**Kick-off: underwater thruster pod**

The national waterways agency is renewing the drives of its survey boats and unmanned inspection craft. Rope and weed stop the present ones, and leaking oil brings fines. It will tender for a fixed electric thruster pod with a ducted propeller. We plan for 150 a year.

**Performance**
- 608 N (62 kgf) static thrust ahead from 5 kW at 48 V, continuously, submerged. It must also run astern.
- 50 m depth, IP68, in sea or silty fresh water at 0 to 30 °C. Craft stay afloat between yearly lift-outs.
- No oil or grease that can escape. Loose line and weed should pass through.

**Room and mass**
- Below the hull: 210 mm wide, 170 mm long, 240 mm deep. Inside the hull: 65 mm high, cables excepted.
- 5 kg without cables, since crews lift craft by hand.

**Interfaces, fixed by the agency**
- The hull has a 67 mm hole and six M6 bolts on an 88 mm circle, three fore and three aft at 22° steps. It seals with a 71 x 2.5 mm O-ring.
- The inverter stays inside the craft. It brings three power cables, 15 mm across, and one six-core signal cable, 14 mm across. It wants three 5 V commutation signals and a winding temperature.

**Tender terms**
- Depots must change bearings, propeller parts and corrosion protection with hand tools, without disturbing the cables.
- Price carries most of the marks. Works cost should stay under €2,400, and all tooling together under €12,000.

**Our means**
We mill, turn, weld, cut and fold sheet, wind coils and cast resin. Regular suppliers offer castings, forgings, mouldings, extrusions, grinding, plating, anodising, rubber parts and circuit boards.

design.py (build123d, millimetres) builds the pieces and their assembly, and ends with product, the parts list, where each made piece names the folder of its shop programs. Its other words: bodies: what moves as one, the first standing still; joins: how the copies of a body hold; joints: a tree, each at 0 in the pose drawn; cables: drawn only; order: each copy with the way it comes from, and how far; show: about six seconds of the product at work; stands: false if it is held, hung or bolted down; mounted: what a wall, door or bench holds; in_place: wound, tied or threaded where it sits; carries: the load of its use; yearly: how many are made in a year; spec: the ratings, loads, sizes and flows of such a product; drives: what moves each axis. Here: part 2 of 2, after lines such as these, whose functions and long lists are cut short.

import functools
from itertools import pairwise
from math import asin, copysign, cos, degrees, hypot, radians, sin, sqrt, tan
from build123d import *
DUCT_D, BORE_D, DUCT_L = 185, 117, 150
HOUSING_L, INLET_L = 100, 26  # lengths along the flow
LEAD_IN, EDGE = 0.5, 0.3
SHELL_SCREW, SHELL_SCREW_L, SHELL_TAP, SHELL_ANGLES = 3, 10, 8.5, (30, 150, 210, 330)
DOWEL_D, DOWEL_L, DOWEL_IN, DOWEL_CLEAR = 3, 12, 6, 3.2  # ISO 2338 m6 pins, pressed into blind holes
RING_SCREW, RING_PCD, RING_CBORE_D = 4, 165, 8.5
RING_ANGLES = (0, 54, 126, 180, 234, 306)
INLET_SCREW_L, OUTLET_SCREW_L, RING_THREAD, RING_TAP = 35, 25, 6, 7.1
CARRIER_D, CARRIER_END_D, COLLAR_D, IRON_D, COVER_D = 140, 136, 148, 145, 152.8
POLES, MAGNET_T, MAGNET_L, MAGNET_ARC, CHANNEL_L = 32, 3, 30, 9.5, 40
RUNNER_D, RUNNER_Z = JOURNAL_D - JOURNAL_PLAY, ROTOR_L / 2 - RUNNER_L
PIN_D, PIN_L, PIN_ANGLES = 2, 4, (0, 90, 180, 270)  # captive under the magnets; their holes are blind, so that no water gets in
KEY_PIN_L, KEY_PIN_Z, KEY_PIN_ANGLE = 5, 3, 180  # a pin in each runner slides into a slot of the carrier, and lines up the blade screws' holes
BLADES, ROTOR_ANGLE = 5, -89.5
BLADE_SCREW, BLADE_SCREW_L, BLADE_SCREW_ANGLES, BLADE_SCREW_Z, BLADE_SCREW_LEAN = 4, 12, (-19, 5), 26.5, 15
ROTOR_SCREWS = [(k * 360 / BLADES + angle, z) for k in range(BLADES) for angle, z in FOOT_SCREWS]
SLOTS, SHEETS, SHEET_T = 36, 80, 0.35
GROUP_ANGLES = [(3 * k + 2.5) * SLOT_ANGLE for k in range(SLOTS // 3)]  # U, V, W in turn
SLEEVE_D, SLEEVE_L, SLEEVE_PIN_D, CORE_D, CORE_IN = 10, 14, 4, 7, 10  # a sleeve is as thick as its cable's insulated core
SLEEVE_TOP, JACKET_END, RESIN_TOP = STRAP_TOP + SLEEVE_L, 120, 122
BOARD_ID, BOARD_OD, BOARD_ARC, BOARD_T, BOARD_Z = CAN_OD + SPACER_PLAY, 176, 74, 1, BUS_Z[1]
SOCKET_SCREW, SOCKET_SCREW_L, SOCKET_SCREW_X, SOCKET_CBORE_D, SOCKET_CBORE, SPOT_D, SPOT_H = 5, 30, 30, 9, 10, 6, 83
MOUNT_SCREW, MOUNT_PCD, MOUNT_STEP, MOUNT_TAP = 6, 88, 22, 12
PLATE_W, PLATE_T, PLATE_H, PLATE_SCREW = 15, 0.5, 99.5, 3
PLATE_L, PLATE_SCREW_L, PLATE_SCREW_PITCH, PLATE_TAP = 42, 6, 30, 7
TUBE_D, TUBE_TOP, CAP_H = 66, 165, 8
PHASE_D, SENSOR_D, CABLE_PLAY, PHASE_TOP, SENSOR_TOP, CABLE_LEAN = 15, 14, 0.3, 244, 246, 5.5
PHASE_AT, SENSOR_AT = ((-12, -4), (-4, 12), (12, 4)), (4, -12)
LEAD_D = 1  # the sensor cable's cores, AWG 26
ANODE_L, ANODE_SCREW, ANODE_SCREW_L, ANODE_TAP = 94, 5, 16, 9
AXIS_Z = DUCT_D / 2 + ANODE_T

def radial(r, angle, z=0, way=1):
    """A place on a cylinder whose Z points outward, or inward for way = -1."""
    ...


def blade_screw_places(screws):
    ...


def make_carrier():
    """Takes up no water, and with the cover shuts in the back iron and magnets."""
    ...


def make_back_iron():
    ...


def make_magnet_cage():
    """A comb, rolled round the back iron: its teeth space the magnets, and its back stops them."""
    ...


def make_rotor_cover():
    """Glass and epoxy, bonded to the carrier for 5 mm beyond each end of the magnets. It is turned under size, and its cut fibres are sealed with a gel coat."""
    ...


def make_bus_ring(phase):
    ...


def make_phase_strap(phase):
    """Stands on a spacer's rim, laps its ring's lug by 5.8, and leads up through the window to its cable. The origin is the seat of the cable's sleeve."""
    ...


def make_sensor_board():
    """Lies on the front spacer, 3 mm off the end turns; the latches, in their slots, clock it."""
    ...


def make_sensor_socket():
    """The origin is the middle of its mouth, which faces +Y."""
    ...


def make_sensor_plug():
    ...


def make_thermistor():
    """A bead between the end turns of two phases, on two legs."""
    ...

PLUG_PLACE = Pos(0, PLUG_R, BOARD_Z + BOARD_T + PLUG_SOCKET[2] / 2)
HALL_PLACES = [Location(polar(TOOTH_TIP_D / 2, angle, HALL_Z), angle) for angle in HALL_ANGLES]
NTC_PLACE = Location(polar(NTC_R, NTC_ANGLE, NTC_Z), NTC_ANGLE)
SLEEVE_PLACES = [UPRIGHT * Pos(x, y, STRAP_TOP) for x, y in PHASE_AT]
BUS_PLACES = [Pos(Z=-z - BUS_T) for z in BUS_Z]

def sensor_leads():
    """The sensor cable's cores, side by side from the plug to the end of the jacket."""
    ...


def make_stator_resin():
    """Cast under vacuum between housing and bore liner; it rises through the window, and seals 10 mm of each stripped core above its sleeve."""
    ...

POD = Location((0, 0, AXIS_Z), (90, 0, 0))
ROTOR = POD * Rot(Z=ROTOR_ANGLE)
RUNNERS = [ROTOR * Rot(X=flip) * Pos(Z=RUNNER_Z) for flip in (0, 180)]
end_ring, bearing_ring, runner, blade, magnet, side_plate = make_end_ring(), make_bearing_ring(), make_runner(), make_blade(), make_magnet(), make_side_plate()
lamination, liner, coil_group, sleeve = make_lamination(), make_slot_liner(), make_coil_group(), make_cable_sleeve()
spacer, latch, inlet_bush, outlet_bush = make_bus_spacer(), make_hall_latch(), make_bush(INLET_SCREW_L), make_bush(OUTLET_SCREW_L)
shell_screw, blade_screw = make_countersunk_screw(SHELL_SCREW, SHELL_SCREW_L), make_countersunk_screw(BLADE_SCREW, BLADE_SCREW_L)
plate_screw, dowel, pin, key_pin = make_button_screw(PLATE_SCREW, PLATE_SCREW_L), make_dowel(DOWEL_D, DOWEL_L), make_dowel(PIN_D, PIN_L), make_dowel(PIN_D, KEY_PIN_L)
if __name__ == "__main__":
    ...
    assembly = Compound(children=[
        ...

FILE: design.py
        POD * BUS_PLACES[2] * make_bus_ring(2),  # Bus ring W-1
        POD * SLEEVE_PLACES[0] * make_phase_strap(0),  # Phase strap U-1
        POD * SLEEVE_PLACES[1] * make_phase_strap(1),  # Phase strap V-1
        POD * SLEEVE_PLACES[2] * make_phase_strap(2),  # Phase strap W-1
        *[POD * place * sleeve for place in SLEEVE_PLACES],  # Cable sleeve
        POD * Pos(Z=BOARD_Z) * make_sensor_board(),  # Sensor board-1
        *[POD * place * latch for place in HALL_PLACES],  # Hall latch
        POD * PLUG_PLACE * make_sensor_socket(),  # Sensor socket-1
        POD * PLUG_PLACE * make_sensor_plug(),  # Sensor plug-1
        POD * NTC_PLACE * make_thermistor(),  # Thermistor-1
        POD * make_stator_resin(),  # Stator resin-1
        ROTOR * make_carrier(),  # Carrier-1
        ROTOR * make_back_iron(),  # Back iron-1
        *[ROTOR * radial(IRON_D / 2 - PIN_L, angle) * pin for angle in PIN_ANGLES],  # Cross pin
        ROTOR * make_magnet_cage(),  # Magnet cage-1
        *[ROTOR * place * magnet for place in PolarLocations(0, POLES)],  # Magnet
        *[place * runner for place in RUNNERS],  # Runner
        *[place * radial(RUNNER_D / 2 - EDGE - KEY_PIN_L, KEY_PIN_ANGLE, KEY_PIN_Z) * key_pin for place in RUNNERS],  # Key pin
        ROTOR * make_rotor_cover(),  # Rotor cover-1
        *[ROTOR * place * blade for place in PolarLocations(0, BLADES)],  # Blade
        *[ROTOR * place * blade_screw for place in blade_screw_places(ROTOR_SCREWS)],  # Blade screw
    ])


def copies(name, count, first=1):
    return [f"{name}-{k}" for k in range(first, first + count)]


def made(folder, material, finish):
    return {"folder": folder, "material": material, "finish": finish}


def put(names, way, travel):
    return {"put": names, "from": way, "travel": travel}


def outward(angle):
    return [cos(radians(angle)), 0, sin(radians(angle))]


def flow_ring_steps(end, outside, inside):
    return [{"group": f"{end} fairing", "steps": [{"put": [f"{end} ring-1"]}, put(copies(f"{end} bush", len(RING_ANGLES)), inside, 35)]},
            put([f"@{end} fairing"], outside, 20), put(copies(f"{end} screw", len(RING_ANGLES)), outside, 60)]


def runner_steps(k, way):
    return [{"group": f"runner {k}", "steps": [{"put": [f"Runner-{k}"]}, put([f"Key pin-{k}"], outward(ROTOR_ANGLE + KEY_PIN_ANGLE), 10)]}, put([f"@runner {k}"], way, 25)]


def cable(at, d, top, finish):
    """Straight through the potting to the cap, then leaning over."""
    free = top - TUBE_TOP - CAP_H  # the cable is 2 m long and ends at the inverter
    return {"d": d, "finish": finish, "through": [["pod", [*at, AXIS_Z + JACKET_END], ABOVE], ["pod", [*at, AXIS_Z + TUBE_TOP + CAP_H], ABOVE],
                                                  ["pod", [at[0] + CABLE_LEAN, at[1], AXIS_Z + top], [2 * CABLE_LEAN / free, 0, 1]]]}


def core(at, d, start, end, finish):
    return {"d": d, "finish": finish, "through": [["pod", [*at, AXIS_Z + height], ABOVE] for height in (start, end)]}


def lead(path, d, finish):
    return {"d": d, "finish": finish, "through": [["pod", list((POD * path) @ (k / 4)), list((POD * path) % (k / 4))] for k in range(5)]}


AHEAD, ASTERN, ABOVE, BELOW = [0, -1, 0], [0, 1, 0], [0, 0, 1], [0, 0, -1]
ALUMINIUM, STAINLESS, ACETAL, LAMINATE, THRUST = "aluminium 6061-T6", "stainless steel 316", "acetal (POM)", "phenolic laminate", 624

product = {
    "name": "Rim-driven thruster pod, 5 kW",
    "yearly": 150,
    "pieces": {
        "Housing": made("housing", ALUMINIUM, "#1b1b1c anodised aluminium"),
        "End ring": made("end_ring", ALUMINIUM, "#55565a anodised aluminium"),
        "Bearing ring": made("bearing_ring", LAMINATE, "#cfcbc0 plastic"),  # fine cotton weave, the grade for stern tubes and rudders
        "Inlet ring": made("inlet_ring", ACETAL, "#191818 plastic"),
        "Outlet ring": made("outlet_ring", ACETAL, "#191818 plastic"),
        "Inlet bush": made("inlet_bush", STAINLESS, "stainless steel"),
        "Outlet bush": made("outlet_bush", STAINLESS, "stainless steel"),
        "Anode": made("anode", "zinc", "zinc"),  # anode grade, ASTM B418 type I: 0.3 V below the aluminium; the same piece in magnesium for craft that stay in fresh water
        "Mounting socket": made("socket", ALUMINIUM, "#3e3d3e anodised aluminium"),
        "Side plate": made("side_plate", STAINLESS, "stainless steel"),
        "Tube": made("tube", STAINLESS, "#e8e8e8 polished stainless steel"),
        "Cap": made("cap", "PVC", "#3e3d3e gloss plastic"),
        "Lamination": made("lamination", "electrical steel M270-35A", "steel"),  # the insulating coat is part of its thickness
        "Bus spacer": made("bus_spacer", LAMINATE, "#8a5a2b plastic"),  # the circuit-board grade, FR-2
        "Star ring": made("star_ring", "copper", "copper"),
        **{f"Bus ring {phase}": made(f"bus_ring_{phase.lower()}", "copper", "copper") for phase in "UVW"},
        **{f"Phase strap {phase}": made(f"phase_strap_{phase.lower()}", "copper", "copper") for phase in "UVW"},
        "Cable sleeve": made("cable_sleeve", "copper", "copper"),
        "Sensor board": made("sensor_board", "FR4", "green plastic"),
        "Carrier": made("carrier", "PPS-GF40", "#2b2a28 plastic"),
        "Magnet cage": made("magnet_cage", "aluminium 5052-H32", "aluminium"),
        "Back iron": made("back_iron", "mild steel S235", "steel"),
        "Runner": made("runner", STAINLESS, "stainless steel"),
        "Blade": made("blade", "PBT-GF30", "#002cb8 plastic"),
        "Slot liner": {"bought": "aramid slot paper 0.25 x 30, cut and creased", "material": "aramid paper", "finish": "#e8dcb0 plastic", "grams": 0.23},
        "Coil group": {"bought": "enamelled copper wire 3 x 0.75, wound as three stator coils of 11 turns, 48 V 25 A", "material": "copper", "finish": "copper", "grams": 33},
        "Bore liner": {"bought": "filament-wound glass-epoxy tube 156.4 x 1, cut to length", "material": "epoxy resin", "finish": "#4a5240 plastic", "grams": 68},
        "Stator resin": {"bought": "heat-conducting epoxy casting resin, class F", "material": "epoxy resin", "finish": "#3a3330 plastic", "grams": 360},
        "Cable potting": {"bought": "soft polyurethane potting compound for subsea cables", "material": "polyurethane resin", "finish": "#2a2a2a plastic", "grams": 110},
        "Magnet": {"bought": "NdFeB N42SH arc magnet R75.5 x R72.5 x 30, 9.5 deg, poles alternating", "material": "neodymium", "finish": "nickel", "grams": 8.3},
        "Rotor cover": {"bought": "glass roving in epoxy resin, wound wet", "material": "epoxy resin", "finish": "#33382f plastic", "grams": 75},
        "Sensor socket": {"bought": "JST SM06B-GHS-TB socket, 6 ways, 50 V 1 A", "material": "PA6", "finish": "#e6dfc8 plastic", "grams": 0.25},
        "Sensor plug": {"bought": "JST GHR-06V-S keyed latching plug, 6 ways, AWG 26, 50 V 1 A", "material": "PA6", "finish": "white plastic", "grams": 0.15},
        "Hall latch": {"bought": "DRV5013 Hall latch, flat TO-92, 5 V 3 mA, 150 C", "material": "epoxy resin", "finish": "black plastic", "grams": 0.1},
        "Thermistor": {"bought": "NTC thermistor 10k, insulated bead with two legs, 150 C", "material": "ceramic", "finish": "black plastic", "grams": 0.1},
        **{name: {"bought": size, "material": STAINLESS, "finish": "stainless steel"} for name, size in {
            "Shell screw": f"ISO10642 M{SHELL_SCREW}x{SHELL_SCREW_L}", "Inlet screw": f"ISO4762 M{RING_SCREW}x{INLET_SCREW_L}",
            "Outlet screw": f"ISO4762 M{RING_SCREW}x{OUTLET_SCREW_L}", "Anode screw": f"ISO10642 M{ANODE_SCREW}x{ANODE_SCREW_L}",
            "Socket screw": f"ISO4762 M{SOCKET_SCREW}x{SOCKET_SCREW_L}", "Plate screw": f"ISO7380 M{PLATE_SCREW}x{PLATE_SCREW_L}",
            "Blade screw": f"ISO10642 M{BLADE_SCREW}x{BLADE_SCREW_L}", "Dowel": f"ISO2338 {DOWEL_D}x{DOWEL_L}", "Cross pin": f"ISO2338 {PIN_D}x{PIN_L}",
            "Key pin": f"ISO2338 {PIN_D}x{KEY_PIN_L}"}.items()},
    },
    "bodies": {"pod": ["Housing-1"],
               "rotor": ["Carrier-1", "Back iron-1", "Magnet cage-1", "Rotor cover-1", *copies("Cross pin", len(PIN_ANGLES)), *copies("Magnet", POLES),
                         *copies("Runner", 2), *copies("Key pin", 2), *copies("Blade", BLADES), *copies("Blade screw", len(ROTOR_SCREWS))]},
    "joins": [
        *[[f"Lamination-{k}", f"Lamination-{k + 1}", "glue"] for k in range(1, SHEETS)],
        ["Lamination-1", "Housing-1", "glue"],
        *[[liner, "Lamination-1", "glue"] for liner in copies("Slot liner", SLOTS)],
        *[[f"Coil group-{k + 1}", other, how] for k in range(len(GROUP_ANGLES))
          for other, how in ((f"Slot liner-{3 * k + 3}", "tie"), (f"Bus ring {'UVW'[k % 3]}-1", "solder"), ("Star ring-1", "solder"))],
        ["Bore liner-1", "Lamination-1", "glue"],
        *[[f"Bus spacer-{k + 1}", ring, "glue"] for k, ring in enumerate(("Bus ring U-1", "Bus ring V-1", "Bus ring W-1", "Star ring-1", "Star ring-1"))],
        # Each sleeve is silver-brazed into its strap on the bench; the strap is soft-soldered to its lug
        *[[f"Phase strap {phase}-1", other, "solder"] for k, phase in enumerate("UVW") for other in (f"Bus ring {phase}-1", f"Cable sleeve-{k + 1}")],
        ["Sensor board-1", "Bus spacer-5", "glue"],
        *[[part, "Sensor board-1", "solder"] for part in ("Sensor socket-1", "Thermistor-1", *copies("Hall latch", 3))],
        ["Sensor plug-1", "Sensor socket-1", "press"],  # pushed in by a finger until it latches, then potted
        # End rings and socket are bedded in epoxy, which seals the resin's mould
        *[[ring, other, "glue"] for ring in copies("End ring", 2) for other in ("Housing-1", "Bore liner-1")], ["Mounting socket-1", "Housing-1", "glue"],
        *[["Stator resin-1", other, "glue"] for other in ("Housing-1", "Tube-1", "Bore liner-1")],  # cast, it adheres to all that it wets
        ["Tube-1", "Mounting socket-1", "glue"], ["Cap-1", "Tube-1", "glue"], ["Cable potting-1", "Tube-1", "glue"],
        *[[f"Dowel-{k}", f"End ring-{k}", "press"] for k in (1, 2)],
        *[[bush, f"{end} ring-1", "press"] for end in ("Inlet", "Outlet") for bush in copies(f"{end} bush", len(RING_ANGLES))],
        ["Back iron-1", "Carrier-1", "glue"], ["Magnet cage-1", "Back iron-1", "glue"],
        ["Rotor cover-1", "Carrier-1", "glue"],  # cured onto magnets and cage too
        *[[pin, "Back iron-1", "press"] for pin in copies("Cross pin", len(PIN_ANGLES))],
        *[[magnet, "Back iron-1", "glue"] for magnet in copies("Magnet", POLES)],
        *[[f"Key pin-{k}", f"Runner-{k}", "press"] for k in (1, 2)],
    ],
    "joints": [{"name": "rotor", "type": "hinge", "on": "pod", "moves": "rotor", "at": [0, 0, AXIS_Z], "axis": AHEAD}],
    # 33 turns in series link 5.1 mWb. That gives 15 V a phase at 2550 rpm, and 0.17 N m per ampere: 98 A rated, 165 A peak.
    "drives": [{"joint": "rotor", "by": ["Coil group-1", "Magnet-1"], "rated": 17, "peak": 28, "speed": 15300, "brake": False}],
    "carries": [{"on": copies("Blade", BLADES), "newtons": THRUST, "way": AHEAD}],  # suction on the inlet's lip gives part of it
    # Power rail: the vessel's 48 V battery, 104 A, through fuse, isolator and contactor to the 250 A inverter in its own box.
    # Motor: inverter U, V, W - three orange cables of 25 mm2 - sleeves - straps - bus rings - coil groups - star ring.
    # Sensor rail: 5 V, 30 mA, from the inverter by the grey cable (5 V, ground, three Hall signals, temperature) to the board's socket.
    # Sensors: the Hall latches go to the inverter's commutation inputs; the thermistor's two leads go by the board to its temperature input.
    # Stop: key switch and kill cord open the contactor. The pod has no brake or fan.
    "cables": [
        *[cable(at, PHASE_D, PHASE_TOP, "#ee6226 rubber") for at in PHASE_AT],
        *[core(at, SLEEVE_D, SLEEVE_TOP, JACKET_END, "white rubber") for at in PHASE_AT],
        *[core(at, CORE_D - CABLE_PLAY, SLEEVE_TOP - CORE_IN, SLEEVE_TOP, "copper") for at in PHASE_AT],
        cable(SENSOR_AT, SENSOR_D, SENSOR_TOP, "#aab6bd rubber"),
        *[lead(path, LEAD_D, "grey rubber") for path in sensor_leads()],
    ],
    "order": [
        {"put": ["Housing-1"]},
        {"group": "stator", "steps": [
            {"put": ["Lamination-1"]},
            *[put([sheet], ASTERN, 10) for sheet in copies("Lamination", SHEETS - 1, 2)],
            put(copies("Slot liner", SLOTS), ASTERN, 40),
            {"put": copies("Coil group", len(GROUP_ANGLES)), "in_place": "wound"},
            put(["Bore liner-1"], ASTERN, 70),
            *[put([name], ASTERN, 30) for k, phase in enumerate("UVW") for name in (f"Bus spacer-{k + 1}", f"Bus ring {phase}-1")],
            *[put([name], AHEAD, 30) for name in ("Bus spacer-4", "Star ring-1", "Bus spacer-5")],
            {"group": "board", "steps": [{"put": ["Sensor board-1"]}, put(["Sensor socket-1"], AHEAD, 10), put([*copies("Hall latch", 3), "Thermistor-1"], ASTERN, 15)]},
            put(["@board"], AHEAD, 35)]},
        put(["@stator"], ASTERN, HOUSING_L),
        # The straps are soldered through the window and the open rear end, and the cables crimped in only then.
        # The sensor cable is taped to them before it is plugged in; socket, tube and cap go on over all four
        *[step for k, phase in enumerate("UVW") for step in (
            {"group": f"lead {phase}", "steps": [{"put": [f"Phase strap {phase}-1"]}, put([f"Cable sleeve-{k + 1}"], ABOVE, 10)]},
            put([f"@lead {phase}"], ABOVE, 30))],
        put(["Sensor plug-1"], ABOVE, 20),
        put(["End ring-1"], AHEAD, 30), put(["End ring-2"], ASTERN, 30),
        *[put(copies("Shell screw", 2, 2 * k + 1), outward(angle), 20) for k, angle in enumerate(SHELL_ANGLES)],
        put(["Dowel-1"], AHEAD, 20), put(["Dowel-2"], ASTERN, 20),
        {"group": "mount", "steps": [{"put": ["Mounting socket-1"]}, put(["Tube-1"], ABOVE, 30)]},
        put(["@mount"], ABOVE, 50), put(copies("Socket screw", 4), ABOVE, 90),
        put(["Cap-1"], ABOVE, 20),
        {"put": ["Stator resin-1"], "in_place": "poured"},
        {"put": ["Cable potting-1"], "in_place": "poured"},
        put(["Bearing ring-2"], ASTERN, 40), *flow_ring_steps("Outlet", ASTERN, AHEAD),
        {"group": "rotor", "steps": [
            {"put": ["Carrier-1"]}, put(["Back iron-1"], ASTERN, 60),
            *[put([f"Cross pin-{k + 1}"], outward(ROTOR_ANGLE + angle), 15) for k, angle in enumerate(PIN_ANGLES)],
            put(["Magnet cage-1"], ASTERN, 60), put(copies("Magnet", POLES), ASTERN, 60),
            {"put": ["Rotor cover-1"], "in_place": "wound"},
            *runner_steps(2, ASTERN), put(copies("Blade", BLADES), AHEAD, 80), *runner_steps(1, AHEAD),
            *[put([f"Blade screw-{k + 1}"], list((ROTOR * place).z_axis.direction), 70) for k, place in enumerate(blade_screw_places(ROTOR_SCREWS))]]},
        put(["@rotor"], AHEAD, HOUSING_L),
        put(["Bearing ring-1"], AHEAD, 40), *flow_ring_steps("Inlet", AHEAD, ASTERN),
        *[step for k, side in enumerate((-1, 1)) for step in (put([f"Side plate-{k + 1}"], [side, 0, 0], 50),
                                                              put(copies("Plate screw", 2, 2 * k + 1), [side, 0, 0], 60))],
        put(["Anode-1"], BELOW, 20), put(copies("Anode screw", 2), BELOW, 30),
    ],
    "show": [{"move": {"rotor": 180}, "seconds": 1}, {"move": {"rotor": 1260}, "seconds": 3, "steady": True}, {"move": {"rotor": 720}, "seconds": 2}],
    "stands": False,
    "mounted": ["Mounting socket-1"],
    "spec": {"size": [DUCT_D, DUCT_L, None], "grams": 5000, "volts": 48, "watts": 5000, "ip": 68,
             "mates": [["Mounting socket-1", f"PCD {MOUNT_PCD}"]],
             "flows": [{"of": "sea water", "in": [0, -DUCT_L / 2 + 10, AXIS_Z], "out": [0, DUCT_L / 2 - 10, AXIS_Z]}],
             "loads": [{"joint": "rotor", "newton_metres": 17}]},
}
